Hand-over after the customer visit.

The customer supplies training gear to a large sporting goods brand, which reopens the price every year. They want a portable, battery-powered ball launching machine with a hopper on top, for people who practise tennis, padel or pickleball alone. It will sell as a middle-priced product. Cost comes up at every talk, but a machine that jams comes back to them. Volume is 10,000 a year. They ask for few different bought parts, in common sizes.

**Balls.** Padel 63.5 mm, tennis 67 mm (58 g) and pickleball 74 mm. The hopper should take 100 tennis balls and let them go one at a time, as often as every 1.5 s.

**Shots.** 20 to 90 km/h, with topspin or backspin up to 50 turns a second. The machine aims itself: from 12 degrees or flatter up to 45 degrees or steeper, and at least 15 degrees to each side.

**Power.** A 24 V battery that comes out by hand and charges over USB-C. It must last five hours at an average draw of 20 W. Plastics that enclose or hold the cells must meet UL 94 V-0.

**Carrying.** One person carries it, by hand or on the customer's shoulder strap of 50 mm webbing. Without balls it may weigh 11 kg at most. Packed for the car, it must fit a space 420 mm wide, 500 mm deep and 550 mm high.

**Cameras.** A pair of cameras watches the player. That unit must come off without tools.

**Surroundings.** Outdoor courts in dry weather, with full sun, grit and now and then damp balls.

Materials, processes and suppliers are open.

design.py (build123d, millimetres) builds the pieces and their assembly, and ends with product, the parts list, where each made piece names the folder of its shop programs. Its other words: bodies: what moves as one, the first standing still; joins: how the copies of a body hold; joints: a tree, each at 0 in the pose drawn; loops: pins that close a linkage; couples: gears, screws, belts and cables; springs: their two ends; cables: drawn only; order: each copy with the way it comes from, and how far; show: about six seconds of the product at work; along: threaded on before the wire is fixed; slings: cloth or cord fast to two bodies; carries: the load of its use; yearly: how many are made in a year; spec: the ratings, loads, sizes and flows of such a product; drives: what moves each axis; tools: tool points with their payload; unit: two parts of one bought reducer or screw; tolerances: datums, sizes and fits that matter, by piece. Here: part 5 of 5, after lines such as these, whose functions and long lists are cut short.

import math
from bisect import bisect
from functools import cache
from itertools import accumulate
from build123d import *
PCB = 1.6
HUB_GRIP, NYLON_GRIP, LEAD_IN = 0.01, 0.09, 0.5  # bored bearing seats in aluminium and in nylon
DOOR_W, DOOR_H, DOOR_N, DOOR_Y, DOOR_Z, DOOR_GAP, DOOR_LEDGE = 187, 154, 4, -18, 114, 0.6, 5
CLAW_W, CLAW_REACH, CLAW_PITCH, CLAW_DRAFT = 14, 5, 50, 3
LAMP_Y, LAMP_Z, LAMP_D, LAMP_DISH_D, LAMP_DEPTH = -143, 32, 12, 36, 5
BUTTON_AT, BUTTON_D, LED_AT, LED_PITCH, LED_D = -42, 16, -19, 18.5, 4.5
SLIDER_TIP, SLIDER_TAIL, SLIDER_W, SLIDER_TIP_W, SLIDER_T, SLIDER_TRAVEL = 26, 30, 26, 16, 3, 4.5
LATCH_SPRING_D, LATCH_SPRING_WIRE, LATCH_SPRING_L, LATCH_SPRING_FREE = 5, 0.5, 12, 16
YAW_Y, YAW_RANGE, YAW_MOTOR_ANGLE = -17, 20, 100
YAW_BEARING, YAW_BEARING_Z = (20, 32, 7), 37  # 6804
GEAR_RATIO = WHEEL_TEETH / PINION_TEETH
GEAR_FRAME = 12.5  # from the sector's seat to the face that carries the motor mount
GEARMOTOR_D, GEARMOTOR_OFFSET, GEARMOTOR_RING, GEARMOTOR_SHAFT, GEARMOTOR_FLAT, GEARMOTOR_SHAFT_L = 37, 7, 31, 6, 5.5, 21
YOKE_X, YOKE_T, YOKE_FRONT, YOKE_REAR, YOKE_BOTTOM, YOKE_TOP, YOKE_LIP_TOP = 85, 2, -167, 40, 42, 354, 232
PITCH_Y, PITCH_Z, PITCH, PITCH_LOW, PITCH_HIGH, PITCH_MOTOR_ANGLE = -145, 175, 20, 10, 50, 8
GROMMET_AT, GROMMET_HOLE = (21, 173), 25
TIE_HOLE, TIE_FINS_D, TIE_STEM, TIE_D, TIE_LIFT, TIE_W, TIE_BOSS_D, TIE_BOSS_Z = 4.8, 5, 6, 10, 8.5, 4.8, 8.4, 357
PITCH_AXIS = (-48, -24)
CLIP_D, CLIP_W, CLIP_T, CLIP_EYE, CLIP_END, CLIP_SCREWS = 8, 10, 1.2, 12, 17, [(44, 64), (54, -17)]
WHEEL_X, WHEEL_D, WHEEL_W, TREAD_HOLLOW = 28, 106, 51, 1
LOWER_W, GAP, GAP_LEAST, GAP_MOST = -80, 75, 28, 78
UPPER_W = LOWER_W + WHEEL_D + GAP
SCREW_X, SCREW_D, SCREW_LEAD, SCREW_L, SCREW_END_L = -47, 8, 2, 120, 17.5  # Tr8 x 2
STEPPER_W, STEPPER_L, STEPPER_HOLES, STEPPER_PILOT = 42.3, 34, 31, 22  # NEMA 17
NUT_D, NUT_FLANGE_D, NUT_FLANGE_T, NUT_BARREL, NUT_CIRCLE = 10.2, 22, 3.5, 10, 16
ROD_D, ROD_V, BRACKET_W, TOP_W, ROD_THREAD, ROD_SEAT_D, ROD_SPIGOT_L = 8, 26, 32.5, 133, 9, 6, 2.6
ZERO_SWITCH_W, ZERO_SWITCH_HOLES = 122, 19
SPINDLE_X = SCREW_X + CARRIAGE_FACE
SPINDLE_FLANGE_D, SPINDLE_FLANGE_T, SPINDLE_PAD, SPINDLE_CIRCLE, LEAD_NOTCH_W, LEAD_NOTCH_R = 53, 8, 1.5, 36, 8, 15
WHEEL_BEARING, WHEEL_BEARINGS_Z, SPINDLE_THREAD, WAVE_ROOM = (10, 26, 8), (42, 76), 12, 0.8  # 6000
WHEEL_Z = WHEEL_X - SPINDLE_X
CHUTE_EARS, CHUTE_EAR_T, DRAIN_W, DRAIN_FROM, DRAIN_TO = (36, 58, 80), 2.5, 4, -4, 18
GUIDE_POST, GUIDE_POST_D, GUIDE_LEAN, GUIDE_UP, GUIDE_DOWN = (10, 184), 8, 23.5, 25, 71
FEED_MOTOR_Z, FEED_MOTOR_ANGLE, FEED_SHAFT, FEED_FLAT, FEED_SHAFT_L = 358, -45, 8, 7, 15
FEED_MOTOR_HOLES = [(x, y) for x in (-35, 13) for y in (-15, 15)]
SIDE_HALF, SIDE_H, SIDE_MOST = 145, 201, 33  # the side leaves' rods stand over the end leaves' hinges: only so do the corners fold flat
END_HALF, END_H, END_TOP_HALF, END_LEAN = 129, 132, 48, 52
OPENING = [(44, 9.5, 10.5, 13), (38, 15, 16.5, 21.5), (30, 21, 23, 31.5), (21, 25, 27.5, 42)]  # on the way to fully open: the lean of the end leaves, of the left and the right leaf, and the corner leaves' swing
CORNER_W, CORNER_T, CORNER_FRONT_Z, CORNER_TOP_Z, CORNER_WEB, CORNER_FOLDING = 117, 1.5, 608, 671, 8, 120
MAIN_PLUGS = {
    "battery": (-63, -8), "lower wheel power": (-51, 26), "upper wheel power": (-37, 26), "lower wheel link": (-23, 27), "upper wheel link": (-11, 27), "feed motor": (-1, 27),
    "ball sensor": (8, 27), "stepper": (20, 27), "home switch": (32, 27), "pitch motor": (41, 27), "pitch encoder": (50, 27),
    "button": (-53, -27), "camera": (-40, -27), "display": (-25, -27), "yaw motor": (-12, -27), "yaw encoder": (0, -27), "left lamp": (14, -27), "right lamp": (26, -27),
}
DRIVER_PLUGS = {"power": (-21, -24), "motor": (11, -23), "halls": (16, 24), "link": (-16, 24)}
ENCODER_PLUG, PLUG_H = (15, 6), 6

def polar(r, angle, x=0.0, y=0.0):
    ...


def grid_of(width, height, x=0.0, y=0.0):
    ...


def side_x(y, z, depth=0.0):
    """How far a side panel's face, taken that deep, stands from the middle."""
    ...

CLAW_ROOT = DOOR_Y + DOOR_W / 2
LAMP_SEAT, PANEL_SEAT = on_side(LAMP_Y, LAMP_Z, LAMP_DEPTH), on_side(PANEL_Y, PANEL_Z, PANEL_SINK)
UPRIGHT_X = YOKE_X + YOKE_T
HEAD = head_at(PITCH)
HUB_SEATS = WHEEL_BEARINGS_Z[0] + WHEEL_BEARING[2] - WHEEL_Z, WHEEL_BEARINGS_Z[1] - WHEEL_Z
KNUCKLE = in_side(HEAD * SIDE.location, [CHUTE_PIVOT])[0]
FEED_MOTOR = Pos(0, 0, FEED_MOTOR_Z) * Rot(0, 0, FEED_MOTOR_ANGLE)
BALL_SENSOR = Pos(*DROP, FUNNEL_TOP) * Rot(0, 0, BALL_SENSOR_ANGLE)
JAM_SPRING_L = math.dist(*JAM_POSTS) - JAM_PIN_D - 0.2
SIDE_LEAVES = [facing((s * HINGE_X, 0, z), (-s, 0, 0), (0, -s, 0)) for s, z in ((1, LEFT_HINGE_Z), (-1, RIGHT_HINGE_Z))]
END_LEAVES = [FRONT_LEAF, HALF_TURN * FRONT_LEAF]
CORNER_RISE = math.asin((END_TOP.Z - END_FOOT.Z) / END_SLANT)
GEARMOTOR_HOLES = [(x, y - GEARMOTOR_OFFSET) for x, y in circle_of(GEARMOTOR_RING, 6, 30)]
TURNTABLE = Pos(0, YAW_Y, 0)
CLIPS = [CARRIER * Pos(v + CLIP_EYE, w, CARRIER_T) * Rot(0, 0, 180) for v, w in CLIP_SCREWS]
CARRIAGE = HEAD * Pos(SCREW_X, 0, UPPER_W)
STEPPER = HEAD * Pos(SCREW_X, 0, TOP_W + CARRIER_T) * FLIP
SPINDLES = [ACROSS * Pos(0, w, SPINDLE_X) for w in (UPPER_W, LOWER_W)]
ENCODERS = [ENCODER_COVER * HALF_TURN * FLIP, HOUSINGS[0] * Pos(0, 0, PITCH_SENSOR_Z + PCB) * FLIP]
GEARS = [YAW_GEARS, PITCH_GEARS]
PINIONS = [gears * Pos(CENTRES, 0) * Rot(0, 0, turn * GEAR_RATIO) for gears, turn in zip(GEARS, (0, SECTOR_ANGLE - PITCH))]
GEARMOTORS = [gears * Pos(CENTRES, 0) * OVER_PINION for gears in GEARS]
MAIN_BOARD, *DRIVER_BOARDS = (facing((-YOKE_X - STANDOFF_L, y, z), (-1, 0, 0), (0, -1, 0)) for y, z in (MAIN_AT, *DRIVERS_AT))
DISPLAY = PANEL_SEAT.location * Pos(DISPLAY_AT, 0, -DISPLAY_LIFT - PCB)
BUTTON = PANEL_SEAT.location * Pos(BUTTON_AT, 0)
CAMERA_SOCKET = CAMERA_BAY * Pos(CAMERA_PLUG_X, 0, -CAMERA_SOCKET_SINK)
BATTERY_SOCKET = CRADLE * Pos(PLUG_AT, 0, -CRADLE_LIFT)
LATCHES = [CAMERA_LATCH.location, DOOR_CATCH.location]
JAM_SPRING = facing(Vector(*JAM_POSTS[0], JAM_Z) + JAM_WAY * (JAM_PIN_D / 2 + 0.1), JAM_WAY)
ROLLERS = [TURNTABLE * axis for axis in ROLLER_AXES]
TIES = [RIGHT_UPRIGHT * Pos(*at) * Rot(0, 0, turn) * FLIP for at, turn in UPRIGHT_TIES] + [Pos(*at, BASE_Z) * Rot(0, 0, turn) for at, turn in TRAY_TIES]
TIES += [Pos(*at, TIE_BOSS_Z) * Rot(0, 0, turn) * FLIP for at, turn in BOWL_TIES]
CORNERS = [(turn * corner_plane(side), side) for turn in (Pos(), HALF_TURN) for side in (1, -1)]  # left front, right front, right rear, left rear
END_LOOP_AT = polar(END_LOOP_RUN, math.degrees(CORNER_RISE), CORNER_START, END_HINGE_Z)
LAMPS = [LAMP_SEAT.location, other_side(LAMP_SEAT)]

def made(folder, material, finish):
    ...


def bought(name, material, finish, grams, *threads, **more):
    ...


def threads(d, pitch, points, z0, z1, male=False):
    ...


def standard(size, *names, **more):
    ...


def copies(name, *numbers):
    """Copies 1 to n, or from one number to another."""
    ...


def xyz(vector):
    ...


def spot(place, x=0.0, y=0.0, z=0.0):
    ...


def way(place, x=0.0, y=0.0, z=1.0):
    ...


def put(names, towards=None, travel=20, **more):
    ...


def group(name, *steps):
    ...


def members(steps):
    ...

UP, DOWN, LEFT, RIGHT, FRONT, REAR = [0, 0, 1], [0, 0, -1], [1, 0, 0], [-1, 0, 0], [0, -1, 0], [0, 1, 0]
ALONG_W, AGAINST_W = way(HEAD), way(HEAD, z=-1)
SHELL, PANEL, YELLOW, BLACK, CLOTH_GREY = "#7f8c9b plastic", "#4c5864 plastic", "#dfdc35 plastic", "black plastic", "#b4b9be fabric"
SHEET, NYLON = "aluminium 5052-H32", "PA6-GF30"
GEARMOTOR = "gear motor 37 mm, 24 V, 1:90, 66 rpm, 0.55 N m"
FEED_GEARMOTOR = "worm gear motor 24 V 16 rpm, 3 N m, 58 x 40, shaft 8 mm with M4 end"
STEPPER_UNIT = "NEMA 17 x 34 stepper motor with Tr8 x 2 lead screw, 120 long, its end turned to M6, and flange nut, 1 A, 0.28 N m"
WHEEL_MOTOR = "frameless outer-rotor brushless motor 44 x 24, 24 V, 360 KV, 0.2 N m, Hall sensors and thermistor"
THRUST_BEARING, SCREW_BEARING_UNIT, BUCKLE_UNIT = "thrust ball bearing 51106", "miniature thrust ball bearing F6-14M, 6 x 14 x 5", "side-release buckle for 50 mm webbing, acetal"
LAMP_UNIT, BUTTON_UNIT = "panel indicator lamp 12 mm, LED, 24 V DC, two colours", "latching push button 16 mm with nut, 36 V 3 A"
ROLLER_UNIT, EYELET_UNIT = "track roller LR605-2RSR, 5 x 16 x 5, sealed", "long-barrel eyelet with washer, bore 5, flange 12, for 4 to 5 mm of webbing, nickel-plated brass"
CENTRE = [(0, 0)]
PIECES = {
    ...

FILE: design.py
    "Strap anchor": made("strap_anchor", "fabric", "black fabric"),
    "Anchor doubler": made("anchor_doubler", "fabric", "black fabric"),
    "Latch slider": made("latch_slider", "acetal (POM)", BLACK),
    "Door catch": made("door_catch", "acetal (POM)", BLACK),
    "Latch spring": made("latch_spring", "stainless steel 304", "stainless steel"),
    "Power panel": made("power_panel", "PC", BLACK),
    "Camera housing": made("camera_housing", "PC", "#07080c glossy plastic"),
    "Foot": made("foot", "rubber EPDM", "black rubber"),
    "Foot plate": made("foot_plate", NYLON, BLACK),
    "Yaw spindle": made("yaw_spindle", "aluminium 6061-T6", "aluminium"),
    "Base tray": made("base_tray", NYLON, BLACK),
    "Encoder cover": made("encoder_cover", "ABS", BLACK),
    "Gear sector": made("sector", NYLON, BLACK),
    "Pinion": made("pinion", "sintered steel", "zinc steel"),
    "Motor mount": made("motor_mount", NYLON, BLACK),
    "Yoke foot": made("yoke_foot", SHEET, "aluminium"),
    "Left upright": made("left_upright", SHEET, "black anodised aluminium"),
    "Right upright": made("right_upright", SHEET, "black anodised aluminium"),
    "Drip hood": made("drip_hood", "PC-ABS V0", BLACK),
    "Pitch bearing housing": made("bearing_housing", NYLON, BLACK),
    "Head carrier": made("head_carrier", SHEET, "black anodised aluminium"),
    "Backbone": made("backbone", "aluminium 6061-T6", "aluminium"),
    "Head cheek": made("head_cheek", SHEET, "black anodised aluminium"),
    "Wheel stay": made("wheel_stay", "aluminium 6061-T6", "aluminium"),
    "Rod bracket": made("rod_bracket", SHEET, "aluminium"),
    "Trunnion": made("trunnion", "aluminium 6061-T6", "aluminium"),
    "Guide rod": made("guide_rod", "stainless steel 420", "stainless steel"),
    "Carriage": made("carriage", "aluminium 6063-T6", "aluminium"),
    "Wheel spindle": made("wheel_spindle", "aluminium 7075-T6", "aluminium"),
    "Wheel spacer": made("wheel_spacer", "aluminium 6063-T6", "aluminium"),
    "Wheel hub": made("wheel_hub", "aluminium A380", "aluminium"),
    "Wheel tread": made("tread", "TPU", "black rubber"),
    "Right chute half": made("right_chute", "ABS", BLACK),
    "Left chute half": made("left_chute", "ABS", BLACK),
    "Chute pivot": made("chute_pivot", "aluminium 6061-T6", "aluminium"),
    "Feed bowl": made("feed_bowl", "ASA", YELLOW),
    "Funnel": made("funnel", "ABS", BLACK),
    "Feed disc": made("feed_disc", "ASA", "#2c3035 plastic"),
    "Drive hub": made("drive_hub", "sintered steel", "zinc steel"),
    "Stirring vanes": made("stirring_vanes", NYLON, BLACK),
    "Anti-jam spring": made("anti_jam_spring", "stainless steel 304", "stainless steel"),
    "Battery cradle": made("battery_cradle", "PC-ABS V0", BLACK),
    "Battery case": made("battery_case", "PC-ABS V0", BLACK),
    "Battery lid": made("battery_lid", "PC-ABS V0", BLACK),

    "Side leaf frame": made("side_frame", "aluminium 6063-T6", "aluminium"),
    "End leaf frame": made("end_frame", "aluminium 6063-T6", "aluminium"),
    "Side leaf mesh": made("side_mesh", "fabric", "#6d747d fabric"),
    "End leaf mesh": made("end_mesh", "fabric", "#6d747d fabric"),
    "Corner leaf": made("corner_leaf", "PP", "#b4b9be plastic"),
    "Corner loop": made("corner_loop", "fabric", CLOTH_GREY),
    "Upper leaf": made("upper_leaf", "fabric", CLOTH_GREY),
    "Upper strip": made("upper_strip", "fabric", CLOTH_GREY),
    "Closing tape": made("closing_tape", "fabric", "#6d747d fabric"),
    "Main board": made("main_board", "FR4", "green"),
    "Wheel driver board": made("wheel_driver_board", "FR4", "green"),
    "Angle encoder board": made("angle_encoder_board", "FR4", "green"),
    "Charge display board": made("charge_display_board", "FR4", "green"),
    "Aiming gearmotor": bought(GEARMOTOR, "steel", "zinc steel", 160, threads(3, 0.5, GEARMOTOR_HOLES, 0, -3)),
    "Aiming gearmotor shaft": bought(GEARMOTOR, "steel", "steel", 7),
    "Feed motor": bought(FEED_GEARMOTOR, "zinc alloy", "zinc alloy", 390, threads(4, 0.7, FEED_MOTOR_HOLES, 0, -6)),
    "Feed motor shaft": bought(FEED_GEARMOTOR, "steel", "steel", 18, threads(4, 0.7, CENTRE, FEED_SHAFT_L, FEED_SHAFT_L - 8)),
    "Gap stepper": bought(STEPPER_UNIT, "laminated steel", "black paint", 214, threads(3, 0.5, grid_of(STEPPER_HOLES, STEPPER_HOLES), 0, -4.5)),
    "Lead screw": bought(STEPPER_UNIT, "stainless steel 304", "rolled steel", 40, threads(SCREW_D, SCREW_LEAD, CENTRE, 3, SCREW_L - SCREW_END_L, True), threads(6, 1, CENTRE, SCREW_L - 10.5, SCREW_L, True)),
    "Lead nut": bought(STEPPER_UNIT, "brass", "brass", 14, threads(SCREW_D, SCREW_LEAD, CENTRE, -NUT_BARREL, NUT_FLANGE_T + 1.5)),
    "Wheel motor stator": bought(WHEEL_MOTOR, "laminated silicon steel", "copper", 170),
    "Wheel motor rotor": bought(WHEEL_MOTOR, "steel bell with neodymium magnets", "nickel", 130),
    "Thrust bearing shaft washer": bought(THRUST_BEARING, "bearing steel 100Cr6", "ground steel", 26),
    "Thrust bearing housing washer": bought(THRUST_BEARING, "bearing steel 100Cr6", "ground steel", 42.5),
    "Screw bearing shaft washer": bought(SCREW_BEARING_UNIT, "bearing steel 100Cr6", "ground steel", 1.4),
    "Screw bearing housing washer": bought(SCREW_BEARING_UNIT, "bearing steel 100Cr6", "ground steel", 2.1),
    "Roller bearing inner ring": bought(ROLLER_UNIT, "bearing steel 100Cr6", "ground steel", 1.4),
    "Roller bearing outer ring": bought(ROLLER_UNIT, "bearing steel 100Cr6", "ground steel", 4.6),
    "Wave washer": bought("wave spring washer 10 x 15 x 0.2, 1.6 high, 30 N at 0.8", "spring steel", "blackened spring steel", 0.15, flexible=True),
    "Spring pin": bought("grooved pin with neck DIN 1469, 4 x 20, stainless", "stainless steel 303", "stainless steel", 1.9),
    "Buckle socket": bought(BUCKLE_UNIT, "acetal (POM)", BLACK, 12),
    "Buckle plug": bought(BUCKLE_UNIT, "acetal (POM)", BLACK, 11),
    "Anchor eyelet": bought(EYELET_UNIT, "brass, nickel-plated", "nickel", 0.8),
    "Eyelet washer": bought(EYELET_UNIT, "brass, nickel-plated", "nickel", 0.35),
    "Cable tie": bought("push-mount cable tie 100 x 4.8 with fir-tree stem for a 4.8 hole, black", "PA6", BLACK, 0.5, flexible=True),
    "Yaw circlip": bought("shaft circlip DIN 471 20 x 1.2, groove 19 x 1.3", "spring steel", "blackened spring steel", 1.3, flexible=True),
    "Guide bush": bought("flanged plain bush 8 x 10 x 10, flange 15, plastic", "filled pa6 with solid lubricant", "dark grey plastic", 0.55),
    "Rod buffer": bought("polyurethane buffer sleeve 8 x 14 x 7.5", "rubber", "black rubber", 0.9),
    "Rubber stop": bought("rubber bumper 12 x 6 with steel washer, for an M3 screw", "rubber", "black rubber", 0.9),
    "Grommet": bought("rubber grommet for a 25 mm hole, 25 x 19, 2 mm panel", "rubber", "black rubber", 3, flexible=True),
    "Cable clip": bought("nylon P-clip 8 mm, 10 wide, M4, black", "PA6", BLACK, 0.7),
    "Gap home switch": bought("slotted optical switch, 5 mm slot, 5 V", "PC", BLACK, 2),
    "Ball sensor": bought("reflective infrared sensor, 5 V, range 60 mm", "PC", BLACK, 3),
    "Status lamp": bought(LAMP_UNIT, "PC", "white plastic", 6, threads(LAMP_D, 1, CENTRE, 0, -22, True)),
    "Status lamp nut": bought(LAMP_UNIT, "brass, nickel-plated", "nickel", 1.7, threads(LAMP_D, 1, CENTRE, 0, -2.5)),
    "Power button": bought(BUTTON_UNIT, "stainless steel 304", "stainless steel", 16, threads(BUTTON_D, 1, CENTRE, 0, -15, True)),
    "Power button nut": bought(BUTTON_UNIT, "nickel brass", "nickel", 2.4, threads(BUTTON_D, 1, CENTRE, 0, -3)),
    "Battery cell pack": bought("lithium-ion battery pack 24 V 4.5 Ah, six 21700 cells, with protection board, thermistor and USB-C charger", "steel", "blue plastic", 470),
    "Battery socket": bought("blade battery socket, 4 poles, 30 A, panel mount", "PA6", BLACK, 6),
    "Camera socket": bought("spring-pin socket, 6 poles, 3 A, panel mount", "PA6", BLACK, 4),
    "Camera core": bought("stereo camera module, two 120 fps cameras with processor and radio, 5 V 5 W", "PC", "#10131c glossy plastic", 75),
    "Latch washer": bought("large or penny washer ISO7093 M3, 9 x 0.8, zinc steel", "mild steel", "zinc steel", 0.35),
    "Anchor washer": bought("large or penny washer M4, 16 x 1.2, zinc steel", "mild steel", "zinc steel", 1.76),
    "Wheel washer": bought("large or penny washer ISO7093 M5, 15 x 1, zinc steel", "mild steel", "zinc steel", 1.2),
    **standard("BEARING 6804", "Yaw bearing inner ring", "Yaw bearing outer ring"),
    **standard("BEARING 6801", "Pitch bearing inner ring", "Pitch bearing outer ring"),
    **standard("BEARING 6000", "Wheel bearing inner ring", "Wheel bearing outer ring"),
    **standard("ISO2338 5x12", "Roller pin"),
    **standard("MAGNET 6x3", "Encoder magnet"),  # magnetised across its diameter, which the name doesn't say
    **standard("CLINCH M3", "Clinch nut M3"),
    **standard("CLINCH M4", "Clinch nut M4"),
    **standard("STANDOFF M3x8", "Standoff"),
    **standard("ISO10511 M4", "Anchor nut"),
    **standard("ISO7040 M6", "Screw bearing nut"),
    **standard("TAPPING 2.9x6.5", "Latch screw"),
    **standard("TAPPING 2.9x8", "Encoder screw", "Socket screw", "Display screw"),
    **standard("TAPPING 2.9x9.5", "Yaw sector screw", "Yaw mount screw", "Chute screw", "Bowl rim screw", "Vane screw", "Funnel screw", "Battery screw", "Camera screw", "Hinge cap screw", "Hood screw"),
    **standard("TAPPING 2.9x13", "Cover screw"),
    **standard("TAPPING 3.5x13", "Foot screw", "Yoke foot screw", "Shell foot screw", "Deck screw", "Left panel screw", "Bumper screw", "Grip screw"),
    **standard("TAPPING 3.5x13", "Right panel screw", finish="blackened steel"),
    # The machine screws are bought with a locking patch on the thread, which their standards' names don't say
    **standard("ISO7380 M3x6", "Pitch sector screw", "Gearmotor screw", "Pitch mount screw", "Housing screw", "Stop screw", "Board screw", "Stepper screw", "Home switch screw"),
    **standard("ISO7380 M3x8", "Left trunnion screw", "Right trunnion screw", "Lead nut screw"),
    **standard("ISO7380 M4x8", "Upright screw", "Bowl screw", "Disc screw", "Cradle screw", "Arm screw", "Clip screw", "Rod screw"),
    **standard("ISO7380 M4x10", "Yaw spindle screw", "Chute pivot screw", "Bracket screw", "Backbone screw"),
    **standard("ISO7380 M4x20", "Anchor screw"),
    **standard("ISO7380 M5x10", "Wheel screw"),
    **standard("ISO7380 M5x35", "Stay screw"),
    **standard("ISO4762 M4x30", "Upper spindle screw"),
    **standard("ISO4762 M4x45", "Lower spindle screw"),
}


def aiming_drive(name, k):
    back = way(GEARS[k - 1], z=-1)
    return group(name, put([f"Aiming gearmotor-{k}", f"Aiming gearmotor shaft-{k}"]), put(f"Motor mount-{k}", back, 30), put(copies("Gearmotor screw", 3 * k - 2, 3 * k), back, 25), put(f"Pinion-{k}", back))


def bearing(name, k):
    return [f"{name} bearing inner ring-{k}", f"{name} bearing outer ring-{k}"]


def track_roller(k):
    """The pin is pressed into the roller on the bench, its inner ring on an anvil; then both go into their saddles."""
    return [group(f"track roller {k}", put(bearing("Roller", k)), put(f"Roller pin-{k}", way(ROLLERS[k - 1]))), put(f"@track roller {k}", UP)]


def wheel_unit(name, k):
    wheel = group(f"{name} on its bearings", put(f"Wheel hub-{k}"), put(f"Wheel tread-{k}", LEFT, 60), put(bearing("Wheel", 2 * k - 1), RIGHT),
                  put(bearing("Wheel", 2 * k), LEFT), put(f"Wheel motor rotor-{k}", RIGHT))
    return group(name, put(f"Wheel spindle-{k}"), put(f"Wheel motor stator-{k}", LEFT, 80), put(f"Wave washer-{k}", LEFT, 50), wheel, put(f"@{name} on its bearings", LEFT, 85))


def pitch_bearing(name, k, out, back):
    return [group(name, put(f"Pitch bearing housing-{k}"), put(bearing("Pitch", k), back)), put(f"@{name}", out), put(copies("Housing screw", 4 * k - 3, 4 * k), out)]


def latch(slider, k, back):
    return [put(slider, back, 25), put(f"Latch spring-{k}", back), put(copies("Latch washer", 2 * k - 1, 2 * k), back), put(copies("Latch screw", 2 * k - 1, 2 * k), back)]


def bumper_steps(k, out, back):
    return [put(f"Bumper-{k}", out, 25), put(copies("Bumper screw", 2 * k - 1, 2 * k), back)]


def lamp_steps(k):
    return [put(f"Status lamp-{k}", way(LAMPS[k - 1]), 35), put(f"Status lamp nut-{k}", way(LAMPS[k - 1], z=-1), 30)]


def anchor_steps(k):
    sewn = [put([f"Buckle socket-{k}", f"Buckle plug-{k}"]), put(f"Strap anchor-{k}", along=f"Buckle socket-{k}"), put(f"Anchor doubler-{k}", DOWN, 40)]
    return [group(f"anchor {k}", *sewn, put(f"Anchor eyelet-{k}", FRONT), put(f"Eyelet washer-{k}", REAR)), put(f"@anchor {k}", REAR)]


CORNER_NAMES, CORNER_RODS = ["left front corner", "right front corner", "right rear corner", "left rear corner"], [(1, 1), (1, 2), (2, 2), (2, 1)]  # its end leaf, its side leaf


def leaf(name, frame, mesh, loops, *more, side=UP, travel=30):
    """A leaf, sewn flat with the loops of its two corners."""
    return [group(name, put(frame), put(mesh, along=frame), *(put(f"Corner loop-{k}", along=frame) for k in loops), *more), put(f"@{name}", side, travel)]


def corner_leaf(k):
    return put(f"Corner leaf-{k}", way(CORNERS[k - 1][0], 1, 1, 0), 60)


PANEL_OUT, PANEL_IN = way(PANEL_SEAT.location), way(PANEL_SEAT.location, z=-1)
ORDER = [
    put("Base tray-1"),
    put(bearing("Yaw", 1), UP),
    put(["Thrust bearing housing washer-1", "Thrust bearing shaft washer-1"], DOWN, 30),
    group("yaw spindle", put("Yaw spindle-1"), put("Encoder magnet-1", UP)), put("@yaw spindle", DOWN, 45),
    put("Yaw circlip-1", UP),
    put("Angle encoder board-1", UP), put("Encoder cover-1", UP), put(copies("Cover screw", 2), UP), put(copies("Cable tie", 3, 5), UP),
    group("stand", put("Foot plate-1"), put(copies("Foot", 4), DOWN), put(copies("Foot screw", 4), DOWN, 25), put("Gear sector-1", UP), put(copies("Yaw sector screw", 3), UP),
          *(step for k in (1, 2, 3, 4) for step in track_roller(k))),
    put("@stand", DOWN, 30), put(copies("Yaw spindle screw", 4), DOWN),
    put("Yoke foot-1", UP, 40), put(copies("Yoke foot screw", 4), UP),
    aiming_drive("yaw drive", 1), put("@yaw drive", UP, 30), put(copies("Yaw mount screw", 3), UP, 80),
    group("head in its uprights",
          put("Head carrier-1"), put(copies("Clinch nut M4", 15, 16), RIGHT),
          put("Gap home switch-1", LEFT, 50), put(copies("Home switch screw", 2), LEFT, 50),
          put(["Gap stepper-1", "Lead screw-1"], ALONG_W, 130), put(copies("Stepper screw", 4), AGAINST_W),
          put(copies("Guide rod", 2), AGAINST_W), put(copies("Rod screw", 2), ALONG_W, 50), put(copies("Rod buffer", 2), AGAINST_W, 110),
          group("carriage", put("Carriage-1"), put(copies("Guide bush", 2), ALONG_W), put(copies("Guide bush", 3, 4), AGAINST_W), put("Lead nut-1", ALONG_W), put(copies("Lead nut screw", 2), ALONG_W),
                wheel_unit("upper wheel", 1), put("@upper wheel", LEFT), put(copies("Upper spindle screw", 4), RIGHT, 40), put("Wheel washer-1", LEFT), put("Wheel screw-1", LEFT)),
          put("@carriage", path=[way(HEAD, z=-122), [60, 0, 0]]),
          put("Backbone-1", AGAINST_W, 245), put(copies("Backbone screw", 4), RIGHT),
          put("Rod bracket-1", path=[way(HEAD, z=-20), [60, 0, 0]]), put(copies("Rod screw", 3, 4), AGAINST_W), put(copies("Bracket screw", 2), LEFT),
          put(["Screw bearing housing washer-1", "Screw bearing shaft washer-1"], AGAINST_W), put("Screw bearing nut-1", AGAINST_W),
          group("right trunnion", put("Trunnion-1"), put("Encoder magnet-2", RIGHT)), put("@right trunnion", RIGHT), put(copies("Right trunnion screw", 3), LEFT, 30),
          put("Wheel spacer-1", LEFT), wheel_unit("lower wheel", 2), put("@lower wheel", LEFT), put(copies("Lower spindle screw", 4), RIGHT, 55),
          put("Gear sector-2", RIGHT), put(copies("Pitch sector screw", 3), RIGHT),
          put(copies("Cable clip", 2), LEFT), put(copies("Clip screw", 2), LEFT),
          put("Chute pivot-1", LEFT), put("Chute pivot screw-1", RIGHT),
          group("chute", put("Right chute half-1"), put("Left chute half-1", LEFT, 50), put(copies("Chute screw", len(CHUTE_EARS)), LEFT, 60)), put("@chute", LEFT, 100),
          group("cheek", put("Head cheek-1"), put(copies("Clinch nut M4", 13, 14), AGAINST_W), put("Trunnion-2", LEFT), put(copies("Left trunnion screw", 3), RIGHT)),
          put("Wheel stay-1", LEFT, 30), put("@cheek", LEFT, 50), put("Stay screw-1", LEFT, 40), put(copies("Arm screw", 2), ALONG_W), put("Chute pivot screw-2", LEFT),
          group("right upright", put("Right upright-1"), put(copies("Clinch nut M3", 7) + copies("Clinch nut M4", 2), LEFT), put(copies("Clinch nut M3", 8, 9), RIGHT), put(copies("Clinch nut M4", 3, 4), DOWN),
                put(copies("Standoff", 12), LEFT), put("Grommet-1", RIGHT), put(copies("Cable tie", 2), RIGHT), *pitch_bearing("right pitch bearing", 1, RIGHT, LEFT), put(copies("Rubber stop", 2), LEFT), put(copies("Stop screw", 2), LEFT),
                put(["Main board-1", *copies("Wheel driver board", 2)], RIGHT, 30), put(copies("Board screw", 12), RIGHT, 30),
                put(copies("Drip hood", 2), RIGHT, 40), put(copies("Hood screw", 4), LEFT)),
          # Each upright is pressed onto its trunnion by a sleeve on the bearing's inner ring; the encoder board then covers the right one
          put("@right upright", RIGHT, 30), put("Angle encoder board-2", RIGHT, 30), put(copies("Encoder screw", 2), RIGHT, 30),
          aiming_drive("pitch drive", 2), put("@pitch drive", RIGHT, 30), put(copies("Pitch mount screw", 3), RIGHT, 80),
          group("left upright", put("Left upright-1"), put(copies("Clinch nut M3", 10, 13) + copies("Clinch nut M4", 7, 12), RIGHT), put(copies("Clinch nut M4", 5, 6), DOWN),
                *pitch_bearing("left pitch bearing", 2, LEFT, RIGHT),
                group("cradle", put("Battery cradle-1"), put("Battery socket-1", RIGHT, 25), put(copies("Socket screw", 2), RIGHT)), put("@cradle", LEFT, 30), put(copies("Cradle screw", 4), LEFT, 40)),
          put("@left upright", LEFT, 115)),
    put("@head in its uprights", UP, 60), put(copies("Upright screw", 2), RIGHT), put(copies("Upright screw", 3, 4), LEFT),
    group("front shell", put("Front shell-1"), put("Camera socket-1", REAR), put(copies("Socket screw", 3, 4), REAR), *latch("Latch slider-1", 1, REAR)),
    put("@front shell", FRONT, 120), put(copies("Shell foot screw", 2), DOWN),
    put("Deck-1", UP, 90), put(copies("Deck screw", 2), REAR),
    group("rear shell", put("Rear shell-1"), put("Grip sleeve-1", FRONT, 80), put(copies("Grip screw", 2), FRONT), *anchor_steps(1), *anchor_steps(2),
          put(copies("Anchor washer", 2), REAR), put(copies("Anchor screw", 2), REAR), put(copies("Anchor washer", 3, 4), FRONT), put(copies("Anchor nut", 2), FRONT)),
    put("@rear shell", REAR, 120), put(copies("Shell foot screw", 3, 4), DOWN), put("Deck screw-3", FRONT, 360),
    group("battery", put("Battery case-1"), put("Battery cell pack-1", LEFT, 30), put("Battery lid-1", LEFT), put(copies("Battery screw", 4), RIGHT, 30)),
    put("@battery", LEFT, 100),
    group("left side", put("Left side panel-1"), *bumper_steps(1, LEFT, RIGHT), *lamp_steps(1),
          group("door", put("Battery door-1"), *bumper_steps(2, LEFT, RIGHT)),
          put("@door", path=[[1.5, -CLAW_REACH - 2, 0], [40, 0, 0]], turn={"at": [side_x(CLAW_ROOT, DOOR_Z), CLAW_ROOT, DOOR_Z], "axis": UP, "angle": 12}), *latch("Door catch-1", 2, RIGHT),
          group("power panel", put("Power panel-1"), put("Power button-1", PANEL_OUT, 40), put("Power button nut-1", PANEL_IN, 40), put("Charge display board-1", PANEL_IN), put(copies("Display screw", 2), PANEL_IN)),
          put("@power panel", path=[[5, 0, 0], way(PANEL_SEAT.location, z=45)])),
    put("@left side", LEFT, 80), put(copies("Left panel screw", 6), RIGHT, 260), put("Deck screw-4", RIGHT, 300),
    group("feed bowl", put("Feed bowl-1"), put(["Feed motor-1", "Feed motor shaft-1"], DOWN, 30), put(copies("Bowl screw", 5, 8), UP), put("Ball sensor-1", DOWN, 50), put("Funnel-1", DOWN, 50),
          put(copies("Funnel screw", 3), DOWN, 80), put(copies("Cable tie", 6, 8), DOWN), put(copies("Spring pin", 2), UP)),
    put("@feed bowl", UP, 170), put(copies("Bowl screw", 4), UP, 100), put(copies("Bowl rim screw", 4), UP),
    put("Drive hub-1", UP, 100), put("Feed disc-1", UP, 100), put("Disc screw-1", UP, 90),
    put("Anti-jam spring-1", UP),
    put("Stirring vanes-1", UP), put(copies("Vane screw", 4), UP),
    group("right side", put("Right side panel-1"), *bumper_steps(3, RIGHT, LEFT), *bumper_steps(4, RIGHT, LEFT), *lamp_steps(2)),
    put("@right side", RIGHT, 90), put(copies("Right panel screw", 10), RIGHT, 60),
    # The hopper is sewn on the bench, each seam lying flat under the needle, and goes onto the deck as one
    group("hopper", *leaf("front leaf", "End leaf frame-1", "End leaf mesh-1", (1, 2), put("Upper leaf-1", UP, 90), put(copies("Upper strip", 2), UP, 90)), corner_leaf(1), corner_leaf(2),
          *leaf("left leaf", "Side leaf frame-1", "Side leaf mesh-1", (5, 8), put("Closing tape-1", LEFT)), *leaf("right leaf", "Side leaf frame-2", "Side leaf mesh-2", (6, 7)), corner_leaf(3), corner_leaf(4),
          *leaf("rear leaf", "End leaf frame-2", "End leaf mesh-2", (3, 4), put("Upper leaf-2", UP, 90), put(copies("Upper strip", 3, 4), UP, 90), side=DOWN, travel=170)),
    put("@hopper", UP, 30),
    *(put(copies("Hinge cap", 2 * k + 1, 2 * k + 2), path=[[0, 0, 3.5], side, [0, 0, 240]]) for k, side in enumerate(([-20, 0, 0], [20, 0, 0], [0, 20, 0], [0, -20, 0]))),
    put(copies("Hinge cap screw", 16), UP, 240),
    group("camera", put("Camera core-1"), put("Camera housing-1", FRONT, 30), put(copies("Camera screw", 2), REAR)),
    put("@camera", FRONT, 50, aside={"Latch slider-1": [0, 0, -SLIDER_TRAVEL]}),
]


def wheel_mount(k):
    return [f"{name}-{k}" for name in ("Wheel spindle", "Wheel motor stator", "Wave washer")] + copies("Wheel bearing inner ring", 2 * k - 1, 2 * k)


def wheel_body(k):
    return [f"{name}-{k}" for name in ("Wheel hub", "Wheel tread", "Wheel motor rotor")] + copies("Wheel bearing outer ring", 2 * k - 1, 2 * k)


BODIES = {
    "stand": ["Foot plate-1", *copies("Foot", 4), *copies("Foot screw", 4), "Gear sector-1", *copies("Yaw sector screw", 3), "Yaw spindle-1", *copies("Yaw spindle screw", 4),
              "Thrust bearing shaft washer-1", "Yaw bearing inner ring-1", "Yaw circlip-1", "Encoder magnet-1", *copies("Roller pin", 4), *copies("Roller bearing inner ring", 4)],
    **{f"roller {k}": [f"Roller bearing outer ring-{k}"] for k in (1, 2, 3, 4)},
    "yaw pinion": ["Pinion-1", "Aiming gearmotor shaft-1"],
    "pitch pinion": ["Pinion-2", "Aiming gearmotor shaft-2"],
    "head": ["Head carrier-1", "Backbone-1", *copies("Backbone screw", 4), "Head cheek-1", *copies("Clinch nut M4", 13, 16), *copies("Arm screw", 2), "Wheel stay-1", "Stay screw-1",
             *copies("Trunnion", 2), *copies("Right trunnion screw", 3), *copies("Left trunnion screw", 3), "Encoder magnet-2", *copies("Pitch bearing inner ring", 2), "Gap stepper-1", *copies("Stepper screw", 4),
             "Gap home switch-1", *copies("Home switch screw", 2), *copies("Guide rod", 2), *copies("Rod buffer", 2), *copies("Rod screw", 4), "Rod bracket-1", *copies("Bracket screw", 2), "Wheel spacer-1",
             *wheel_mount(2), *copies("Lower spindle screw", 4), "Gear sector-2", *copies("Pitch sector screw", 3), *copies("Cable clip", 2), *copies("Clip screw", 2),
             "Screw bearing housing washer-1", "Chute pivot-1", *copies("Chute pivot screw", 2)],
    "chute": ["Right chute half-1", "Left chute half-1", *copies("Chute screw", len(CHUTE_EARS))],
    "lead screw": ["Lead screw-1", "Screw bearing shaft washer-1", "Screw bearing nut-1"],
    "carriage": ["Carriage-1", *copies("Guide bush", 4), "Lead nut-1", *copies("Lead nut screw", 2), *wheel_mount(1), "Wheel washer-1", "Wheel screw-1", *copies("Upper spindle screw", 4)],
    "upper wheel": wheel_body(1),
    "lower wheel": wheel_body(2),
    "feed disc": ["Feed disc-1", "Drive hub-1", "Feed motor shaft-1", "Disc screw-1", "Stirring vanes-1", *copies("Vane screw", 4)],
    "left leaf": ["Side leaf frame-1", "Side leaf mesh-1", "Closing tape-1"],
    "right leaf": ["Side leaf frame-2", "Side leaf mesh-2"],
    "front leaf": ["End leaf frame-1", "End leaf mesh-1", "Upper leaf-1", *copies("Upper strip", 2)],
    "rear leaf": ["End leaf frame-2", "End leaf mesh-2", "Upper leaf-2", *copies("Upper strip", 3, 4)],
    **{name: [f"Corner leaf-{k}", f"Corner loop-{k}", f"Corner loop-{k + 4}"] for k, name in enumerate(CORNER_NAMES, 1)},
    "camera release": ["Latch slider-1"],
    "door catch": ["Door catch-1"],
}
BODIES["body"] = [name for name in members(ORDER) if not any(name in names for names in BODIES.values())]


def joint(name, kind, on, at, axis, moves=None, **more):
    return {"name": name, "type": kind, "on": on, "moves": moves or name, "at": at, "axis": axis, **more}


def joined(kind, *pairs):
    return [[a, b, kind] for a, b in pairs]


def each(names, other):
    return [(name, other) for name in names]


HOPPER_OPENING = [{"front leaf": end - END_LEAN, "rear leaf": end - END_LEAN, "left leaf": left, "right leaf": right, **dict.fromkeys(CORNER_NAMES, corner)} for end, left, right, corner in OPENING]


HANGING, STANDING = [(-65, 12, -10), (-59, 10, -34), (-58, -20, -44)], [(-62, 16, 6), (-56, 2, 44)]  # the cables' loops, from the grommet


def cable(d, *stations, colour="black"):
    """A cable through points: each is a point on the body, or (body, point)."""
    bodies, points = zip(*(s if isinstance(s[0], str) else ("body", s) for s in stations))
    points = [Vector(*p) for p in points]
    runs = [(b - a).normalized() for a, b in zip(points, points[1:])]
    ways = [runs[0], *((a + b).normalized() for a, b in zip(runs, runs[1:])), runs[-1]]
    return {"d": d, "finish": f"{colour} rubber", "through": [[body, xyz(p), xyz(w)] for body, p, w in zip(bodies, points, ways)]}


def plugged(board_place, at, rise):
    """From a plug, straight away from its board."""
    return [spot(board_place, *at, PCB + PLUG_H), spot(board_place, *at, PCB + PLUG_H + rise)]


def from_main(name, rise=10):
    return plugged(MAIN_BOARD, MAIN_PLUGS[name], rise)


def under_hood(name):
    """From a plug in the main board's top row, with a dip under the hood's lip, and up."""
    a, b = MAIN_PLUGS[name]
    return [spot(MAIN_BOARD, a, b + up, PCB + PLUG_H + out) for up, out in ((0, 0), (-1.5, 12), (4, 24), (16, 30))]


def from_driver(k, name):
    """From a plug on a wheel driver, and down."""
    a, b = DRIVER_PLUGS[name]
    return [spot(DRIVER_BOARDS[k], a, b - down, PCB + PLUG_H + out) for down, out in ((0, 0), (2, 10), (18, 21))]


def into_head(dy, dz, loop):
    """Through the grommet, and in a slack loop to the head."""
    y, z = GROMMET_AT[0] + dy, GROMMET_AT[1] + dz
    *fixed, carried = ([x + dy, y + back + dz, z + up] for x, back, up in loop)
    return [[-UPRIGHT_X - 14, y, z], [-YOKE_X + 5, y, z], *fixed, ("head", carried)]


def on_head(*points, body="head"):
    return [(body, spot(HEAD, *p)) for p in points]


def motor_tags(k):
    return [spot(GEARMOTORS[k], 11, -GEARMOTOR_OFFSET - 14, -58), spot(GEARMOTORS[k], 11, -GEARMOTOR_OFFSET - 1.5, -58)]


def encoder_lead(k):
    x, y = ENCODER_PLUG
    return [spot(ENCODERS[k], x, y + 14, PCB + 0.6), spot(ENCODERS[k], x, y + 3, PCB + 1.5)]


def through_tie(k, d, angle):
    """Through a tie, against its band at that angle."""
    return [spot(TIES[k], x, *polar((TIE_D - d) / 2 - 0.2, angle, 0, TIE_LIFT)) for x in (-9, 0, 9)]


def round_funnel(d, angle):
    """Up behind the right upright, and under the bowl round the funnel to the left side."""
    sideways, drop = polar(3, angle)
    return [*through_tie(1, d, angle), [-94 - drop, 56 + sideways, 294], *through_tie(5, d, angle), *([x, y - sideways, 342 - drop] for x, y in ((16, 122), (58, 113))), *through_tie(6, d, angle)]


def through_clip(k, d, angle, way):
    """Up or down through a clip on the carrier, against its band at that angle."""
    x, z = polar((CLIP_D - d) / 2, angle, 0, CLIP_D / 2 + CLIP_T)
    return [("head", spot(CLIPS[k], x, -way * w, z)) for w in (-16, -6, 6, 16)]


def into_spindle(w):
    """Into the notch of a wheel's spindle."""
    return [(SPINDLE_X + SPINDLE_FLANGE_T / 2 + 0.5, v, w) for v in (50, LEAD_NOTCH_R + 3)]


product = {
    "name": "Ball launching training robot",
    "yearly": 10000,
    "pieces": PIECES,
    "bodies": BODIES,
    "joins": [
        *joined("press", ("Yaw bearing outer ring-1", "Base tray-1"), ("Yaw bearing inner ring-1", "Yaw spindle-1"), *each(copies("Guide bush", 4), "Carriage-1"), *zip(copies("Rod buffer", 2), copies("Guide rod", 2)),
                *each(copies("Clinch nut M3", 9) + copies("Clinch nut M4", 4) + copies("Standoff", 12), "Right upright-1"), *each(copies("Clinch nut M3", 10, 13) + copies("Clinch nut M4", 5, 12), "Left upright-1"),
                *each(copies("Clinch nut M4", 13, 14), "Head cheek-1"), *each(copies("Clinch nut M4", 15, 16), "Head carrier-1"),
                *((f"{a}-{k}", f"{b}-{k}") for k in (1, 2) for a, b in (("Pitch bearing outer ring", "Pitch bearing housing"), ("Pitch bearing inner ring", "Trunnion"), ("Wheel motor stator", "Wheel spindle"))),
                *((f"Wheel bearing outer ring-{k}", f"Wheel hub-{(k + 1) // 2}") for k in (1, 2, 3, 4)),
                *each(copies("Roller pin", 4), "Foot plate-1"), *zip(copies("Roller bearing inner ring", 4), copies("Roller pin", 4)), *each(copies("Spring pin", 2) + copies("Cable tie", 6, 8), "Feed bowl-1"),
                *each(copies("Cable tie", 2), "Right upright-1"), *each(copies("Cable tie", 3, 5), "Base tray-1")),
        *joined("overmould", ("Wheel tread-1", "Wheel hub-1"), ("Wheel tread-2", "Wheel hub-2")),
        *joined("glue", ("Encoder magnet-1", "Yaw spindle-1"), ("Encoder magnet-2", "Trunnion-1"), ("Power panel-1", "Left side panel-1"), ("Battery cell pack-1", "Battery case-1"),
                *zip(copies("Pinion", 2), copies("Aiming gearmotor shaft", 2)), *zip(copies("Wheel motor rotor", 2), copies("Wheel hub", 2))),
        *joined("snap", ("Battery case-1", "Battery cradle-1"), ("Grommet-1", "Right upright-1")),
        *joined("crimp", *zip(copies("Anchor eyelet", 2), copies("Strap anchor", 2))),
        *joined("sew", *zip(copies("Anchor doubler", 2), copies("Strap anchor", 2)), ("Closing tape-1", "Side leaf mesh-1"), *zip(copies("Upper leaf", 2), copies("End leaf mesh", 2)), *zip(copies("Corner loop", 8), 2 * copies("Corner leaf", 4)),
                *((f"Upper strip-{k}", other) for k, (end, _) in enumerate(CORNER_RODS, 1) for other in (f"Upper leaf-{end}", f"Corner leaf-{k}"))),
        *joined("rests", ("Thrust bearing housing washer-1", "Base tray-1")),
    ],
    "joints": [
        joint("yaw", "hinge", "stand", spot(TURNTABLE, z=YAW_BEARING_Z), UP, "body", range=[-YAW_RANGE, YAW_RANGE]),
        *(joint(f"roller {k}", "hinge", "stand", spot(place), way(place)) for k, place in enumerate(ROLLERS, 1)),
        joint("yaw pinion", "hinge", "body", spot(PINIONS[0], z=GEAR_FRAME), UP),
        joint("pitch", "hinge", "body", spot(HEAD, 0, *PITCH_AXIS), RIGHT, "head", range=[PITCH_LOW - PITCH, PITCH_HIGH - PITCH]),
        joint("pitch pinion", "hinge", "body", spot(PINIONS[1], z=GEAR_FRAME), RIGHT),
        joint("chute", "hinge", "head", [WHEEL_X, *xyz(KNUCKLE)], RIGHT),
        joint("gap", "slide", "head", spot(CARRIAGE), ALONG_W, "carriage", range=[GAP_LEAST - GAP, GAP_MOST - GAP]),
        joint("lead screw", "hinge", "head", spot(STEPPER), ALONG_W),
        joint("upper wheel", "hinge", "carriage", spot(SPINDLES[0], z=WHEEL_Z), RIGHT),
        joint("lower wheel", "hinge", "head", spot(SPINDLES[1], z=WHEEL_Z), LEFT),
        joint("feed", "hinge", "body", spot(FEED_MOTOR), DOWN, "feed disc"),  # clockwise from above: the balls come down the ramp
        # The corner leaves tie the four leaves together. Fully open, the upper leaves are taut and take the balls' push. Pushed on inward, the end leaves snap past
        # centre, where the side leaves lean most and the upper leaves stretch; then all fold flat, the end leaves lowest, the left leaf next and the right leaf on top.
        # They move at the same time, but each range is given by itself, an end leaf's with its neighbours already swung out
        *(joint(name, "hinge", "body", spot(place), way(place, -1, 0, 0), range=[-90, SIDE_MOST], holds_by=[f"Hinge cap-{2 * k - 1}", f"Side leaf frame-{k}"])
          for k, name, place in zip((1, 2), ("left leaf", "right leaf"), SIDE_LEAVES)),
        *(joint(name, "hinge", "body", spot(place), way(place, -1, 0, 0), range=[-END_LEAN - 90, 0], holds_by=[f"Hinge cap-{2 * k + 3}", f"End leaf frame-{k}"],
                after={"left leaf": SIDE_MOST - 2, "right leaf": SIDE_MOST, **dict.fromkeys(CORNER_NAMES[2 * k - 2:2 * k], CORNER_FOLDING)})
          for k, name, place in zip((1, 2), ("front leaf", "rear leaf"), END_LEAVES)),
        *(joint(name, "hinge", ("front leaf", "rear leaf")[end - 1], spot(place, *END_LOOP_AT), way(place, *polar(-side, math.degrees(CORNER_RISE)), 0), slack=True)
          for name, (place, side), (end, _) in zip(CORNER_NAMES, CORNERS, CORNER_RODS)),
        *(joint(name, "slide", "body", spot(place), way(place, -1, 0, 0), range=[0, SLIDER_TRAVEL]) for name, place in zip(("camera release", "door catch"), LATCHES)),
        # Door, battery and camera come out by hand, the way the order puts them in; they are listed with the body
    ],
    "loops": [{"between": ["body", "chute"], "at": [YOKE_X + YOKE_T / 2, *GUIDE_POST], "axis": RIGHT, "type": "slot", "along": xyz((0, *polar(1, 90 - GUIDE_LEAN)))}],
    "couples": [
        {"follows": "yaw pinion", "drive": "yaw", "ratio": GEAR_RATIO, "between": ["Pinion-1", "Gear sector-1"]},
        {"follows": "pitch pinion", "drive": "pitch", "ratio": -GEAR_RATIO, "between": ["Pinion-2", "Gear sector-2"]},
        {"follows": "lead screw", "drive": "gap", "ratio": -360 / SCREW_LEAD, "between": ["Lead screw-1", "Lead nut-1"], "unit": True},
    ],
    "drives": [
        {"joint": "yaw", "by": ["Aiming gearmotor-1", "Aiming gearmotor shaft-1"], "rated": 3.5, "peak": 7, "speed": 56},
        {"joint": "pitch", "by": ["Aiming gearmotor-2", "Aiming gearmotor shaft-2"], "rated": 3.5, "peak": 7, "speed": 56},
        {"joint": "gap", "by": ["Gap stepper-1", "Lead screw-1"], "rated": 150, "peak": 250, "speed": 8},
        {"joint": "upper wheel", "by": ["Wheel motor stator-1", "Wheel motor rotor-1"], "rated": 0.15, "peak": 0.3, "speed": 45000},
        {"joint": "lower wheel", "by": ["Wheel motor stator-2", "Wheel motor rotor-2"], "rated": 0.15, "peak": 0.3, "speed": 45000},
        {"joint": "feed", "by": ["Feed motor-1", "Feed motor shaft-1"], "rated": 3, "peak": 4.5, "speed": 90},
    ],
    "tools": [{"on": "Wheel tread-2", "at": spot(HEAD, WHEEL_X, 0, LOWER_W + WHEEL_D / 2 - TREAD_HOLLOW), "payload_kg": 0.06}],  # one ball in the nip
    "springs": [{"copy": f"Latch spring-{k}", "from": [name, spot(place, -SLIDER_TAIL, 0, SLIDER_T / 2)], "to": ["body", spot(place, -SLIDER_TAIL - LATCH_SPRING_L, 0, SLIDER_T / 2)]}
                for k, name, place in zip((1, 2), ("camera release", "door catch"), LATCHES)]
    + [{"copy": "Anti-jam spring-1", "from": ["body", spot(JAM_SPRING)], "to": ["body", spot(JAM_SPRING, z=JAM_SPRING_L)]}],
    "slings": [[f"Corner loop-{k + 4}", name, ("left leaf", "right leaf")[CORNER_RODS[k - 1][1] - 1]] for k, name in enumerate(CORNER_NAMES, 1)]
    + [[f"Upper strip-{k}", ("front leaf", "rear leaf")[CORNER_RODS[k - 1][0] - 1], name] for k, name in enumerate(CORNER_NAMES, 1)],
    # The "24 V" rails are those of six cells, 25.2 V full and 22.2 V on average, 12 A peak: battery pack, battery socket, main board with its 15 A fuse and two main
    # transistors, both switched by the power button. One feeds the two wheel driver boards (5 A each from the rail, 11 A peak in the phases; three phases, Hall
    # sensors and thermistor to each wheel motor). The other feeds five bridges on the main board, limited to 1.5 A for the yaw and the pitch motor, 1.9 A for the
    # feed motor and 1 A for each winding of the gap stepper; the status lamps; and the converter.
    # The spinning wheels can't feed that second rail: when the button is pressed, feed, aim and controller stop at once, the RUN line falls, and the wheel
    # drivers, which live on the wheels' own voltage, brake them.
    # 5 V, 2 A from the main board's converter: camera socket, ball sensor, home switch. 3.3 V, 0.5 A: controller with Bluetooth, both angle encoders, charge display.
    # Motors, button and lamps are bought with their leads soldered on and sleeved; each lead ends in a keyed plug on its board.
    # On the main board, leads share a series and a pin count only where their pin-out is the same: no lead fits a socket of another voltage.
    "cables": [
        cable(5, *from_main("battery", 12), [-126, 38, 88], [-116, 50, 56], *through_tie(2, 5, -90), *through_tie(3, 5, -90), [98, 54, 54], [96, 66, 78], [85, 78, 102], [82.5, 72, 123], spot(BATTERY_SOCKET, 2.5, 0, -4), colour="red"),
        cable(4, *under_hood("upper wheel power"), [-112, -6, 196], *through_tie(0, 4, 90), [-112, -30, 262], [-120, -52, 268], *from_driver(0, "power")[1::-1], colour="red"),
        cable(4, *under_hood("lower wheel power"), [-130, 22, 210], *from_driver(1, "power")[::-1], colour="red"),
        cable(2.5, *under_hood("upper wheel link"), [-122, -9, 174], [-102, -9, 210], *through_tie(0, 2.5, -30), [-112, -34, 278], *from_driver(0, "link")[::-1]),
        cable(2.5, *under_hood("lower wheel link"), [-126, 18, 190], [-104, 28, 216], *through_tie(1, 2.5, 180), [-112, 28, 280], *from_driver(1, "link")[::-1]),
        cable(5, *from_driver(0, "motor"), [-128, -50, 238], [-126, 2, 202], *into_head(-4, 4, HANGING), *on_head((-62, 70, 16)), *through_clip(0, 5, -90, 1), *on_head((-58, 62, 112), (-46, 80, 128), (-35, 90, 112)), *on_head(*into_spindle(UPPER_W - 1.3), body="carriage")),
        cable(2.5, *from_driver(0, "halls"), [-127, -84, 276], [-131, -44, 242], [-125, 8, 206], *into_head(0, 7.5, HANGING), *on_head((-58, 68, 18)), *through_clip(0, 2.5, 90, 1), *on_head((-54, 62, 109), (-45, 78, 123), (-35, 85, 113)), *on_head(*into_spindle(UPPER_W + 2.6), body="carriage")),
        cable(5, *from_driver(1, "motor"), [-121, 4, 230], [-119, 20, 188], *into_head(4, -4, STANDING), *on_head((-57, 74, 34)), *through_clip(1, 5, -90, -1), *on_head((-58, 74, -50), (-45, 70, -72), *into_spindle(LOWER_W - 1.3))),
        cable(2.5, *from_driver(1, "halls"), [-125, -8, 270], [-116, 10, 226], [-115, 17, 190], *into_head(0, 0, STANDING), *on_head((-53, 72, 34)), *through_clip(1, 2.5, 90, -1), *on_head((-54, 73, -49), (-42, 68, -69), *into_spindle(LOWER_W + 2.6))),

        cable(2.5, *under_hood("stepper"), [-126, -36, 163], [-116, 2, 165], *into_head(-4, -4, HANGING), *on_head((-60, 74, 16)), *through_clip(0, 2.5, 34, 1), *on_head((-60, 54, 132), (-50, 50, 156), (SCREW_X, 34, TOP_W + 31.5), (SCREW_X, 17, TOP_W + 31.5))),
        cable(2.5, *under_hood("home switch"), [-132, -44, 163], [-122, 6, 168], *into_head(4, 4, HANGING), *on_head((-56, 73, 20)), *through_clip(0, 2.5, 146, 1), *on_head((-63, 52, 116), (-60, 38, 127), (-60.5, 18, 126.5), (-65, 7, ZERO_SWITCH_W + 1))),
        cable(3, *under_hood("pitch motor"), [-140, -56, 164], [-150, -12, 168], [-154, -4, 192], *motor_tags(1)),
        cable(3, *from_main("yaw motor"), [-116, 20, 72], [-106, 52, 53], *through_tie(2, 3, 30), [-54, 66, 62], [-52, 108, 96], *motor_tags(0)),
        cable(2.5, *under_hood("pitch encoder"), [-120, -94, 166], [-101, -108, 164], *encoder_lead(1)),
        cable(2.5, *from_main("yaw encoder"), [-112, 10, 64], [-102, 45, 48], *through_tie(2, 2.5, 155), [-40, 44, 47], [-18, 24, 49], *encoder_lead(0)),
        cable(3, *under_hood("feed motor"), [-134, -8, 166], [-128, 24, 192], [-106, 31, 216], *through_tie(1, 3, 108), [-100, 58, 286], [-90, 92, 322], spot(FEED_MOTOR, -112, 10.4, -16.5), spot(FEED_MOTOR, -100, 10.4, -16.5)),
        cable(2.5, *under_hood("ball sensor"), [-137, -14, 164], [-130, 30, 186], [-101, 34, 214], *round_funnel(2.5, -108), [80, 50, 340], [72, 4, 344], spot(BALL_SENSOR, 70, 0, -7), spot(BALL_SENSOR, 58.5, 0, -7)),
        cable(3, *from_main("button"), [-122, 32, 100], [-116, 48, 146], [-98, 41, 204], *round_funnel(3, -36), [116, 56, 340], [134, 0, 362], [124, -56, 378], spot(BUTTON, z=-42), spot(BUTTON, z=-30.5)),
        cable(3, *from_main("display"), [-127, 14, 98], [-121, 47, 144], [-103, 40, 204], *round_funnel(3, 36), [120, 56, 334], [138, 10, 372], [134, -14, 398], spot(DISPLAY, z=-14), spot(DISPLAY, z=-PLUG_H)),
        cable(3, *from_main("camera"), [-126, 4, 104], [-135, -3, 152], [-106, -12, 208], *through_tie(0, 3, -150), [-116, -30, 284], [-124, -34, 326], [-112, -42, 343], *through_tie(7, 3, 0), [-94, -112, 354], [-70, -142, 380], [20, -150, 400], spot(CAMERA_SOCKET, z=-18), spot(CAMERA_SOCKET, z=-5)),
        cable(2.5, *from_main("right lamp"), [-108, -95, 62], spot(LAMPS[1], z=-36), spot(LAMPS[1], z=-24)),
        cable(2.5, *from_main("left lamp"), [-116, 0, 66], [-108, 46, 54], *through_tie(2, 2.5, 95), *through_tie(3, 2.5, 155), [102, 30, 44], *through_tie(4, 2.5, -90), [100, -112, 44], spot(LAMPS[0], z=-34), spot(LAMPS[0], z=-24)),
    ],
    "order": ORDER,
    "show": [
        *({"move": pose, "seconds": 0.25, "steady": True} for pose in HOPPER_OPENING),
        {"move": {"gap": -20, "pitch": -10, "upper wheel": 360, "lower wheel": 360}, "seconds": 1},
        {"move": {"yaw": YAW_RANGE, "pitch": 5, "feed": 90, "upper wheel": 1440, "lower wheel": 1080}, "seconds": 1.2},
        {"move": {"yaw": -YAW_RANGE, "pitch": 30, "gap": -36, "feed": 180, "upper wheel": 2520, "lower wheel": 2520}, "seconds": 1.6},
        {"move": {"yaw": 0, "pitch": 0, "gap": 0, "feed": 270, "upper wheel": 3240, "lower wheel": 3600}, "seconds": 1.2},
    ],
    "tolerances": {"Wheel hub": {"features": [{"at": [0, 0, s * (HUB_SEATS[1] + WHEEL_BEARING[2] / 2)], "d": WHEEL_BEARING[1] - HUB_GRIP, "size": "JS6"} for s in (-1, 1)]}},
    "carries": [{"on": ["Feed disc-1"], "newtons": 70}],
    "spec": {"grams": 8900, "size": [370, None, None], "volts": 24, "watts": 20, "run_hours": 5, "use": "outdoor"},
}
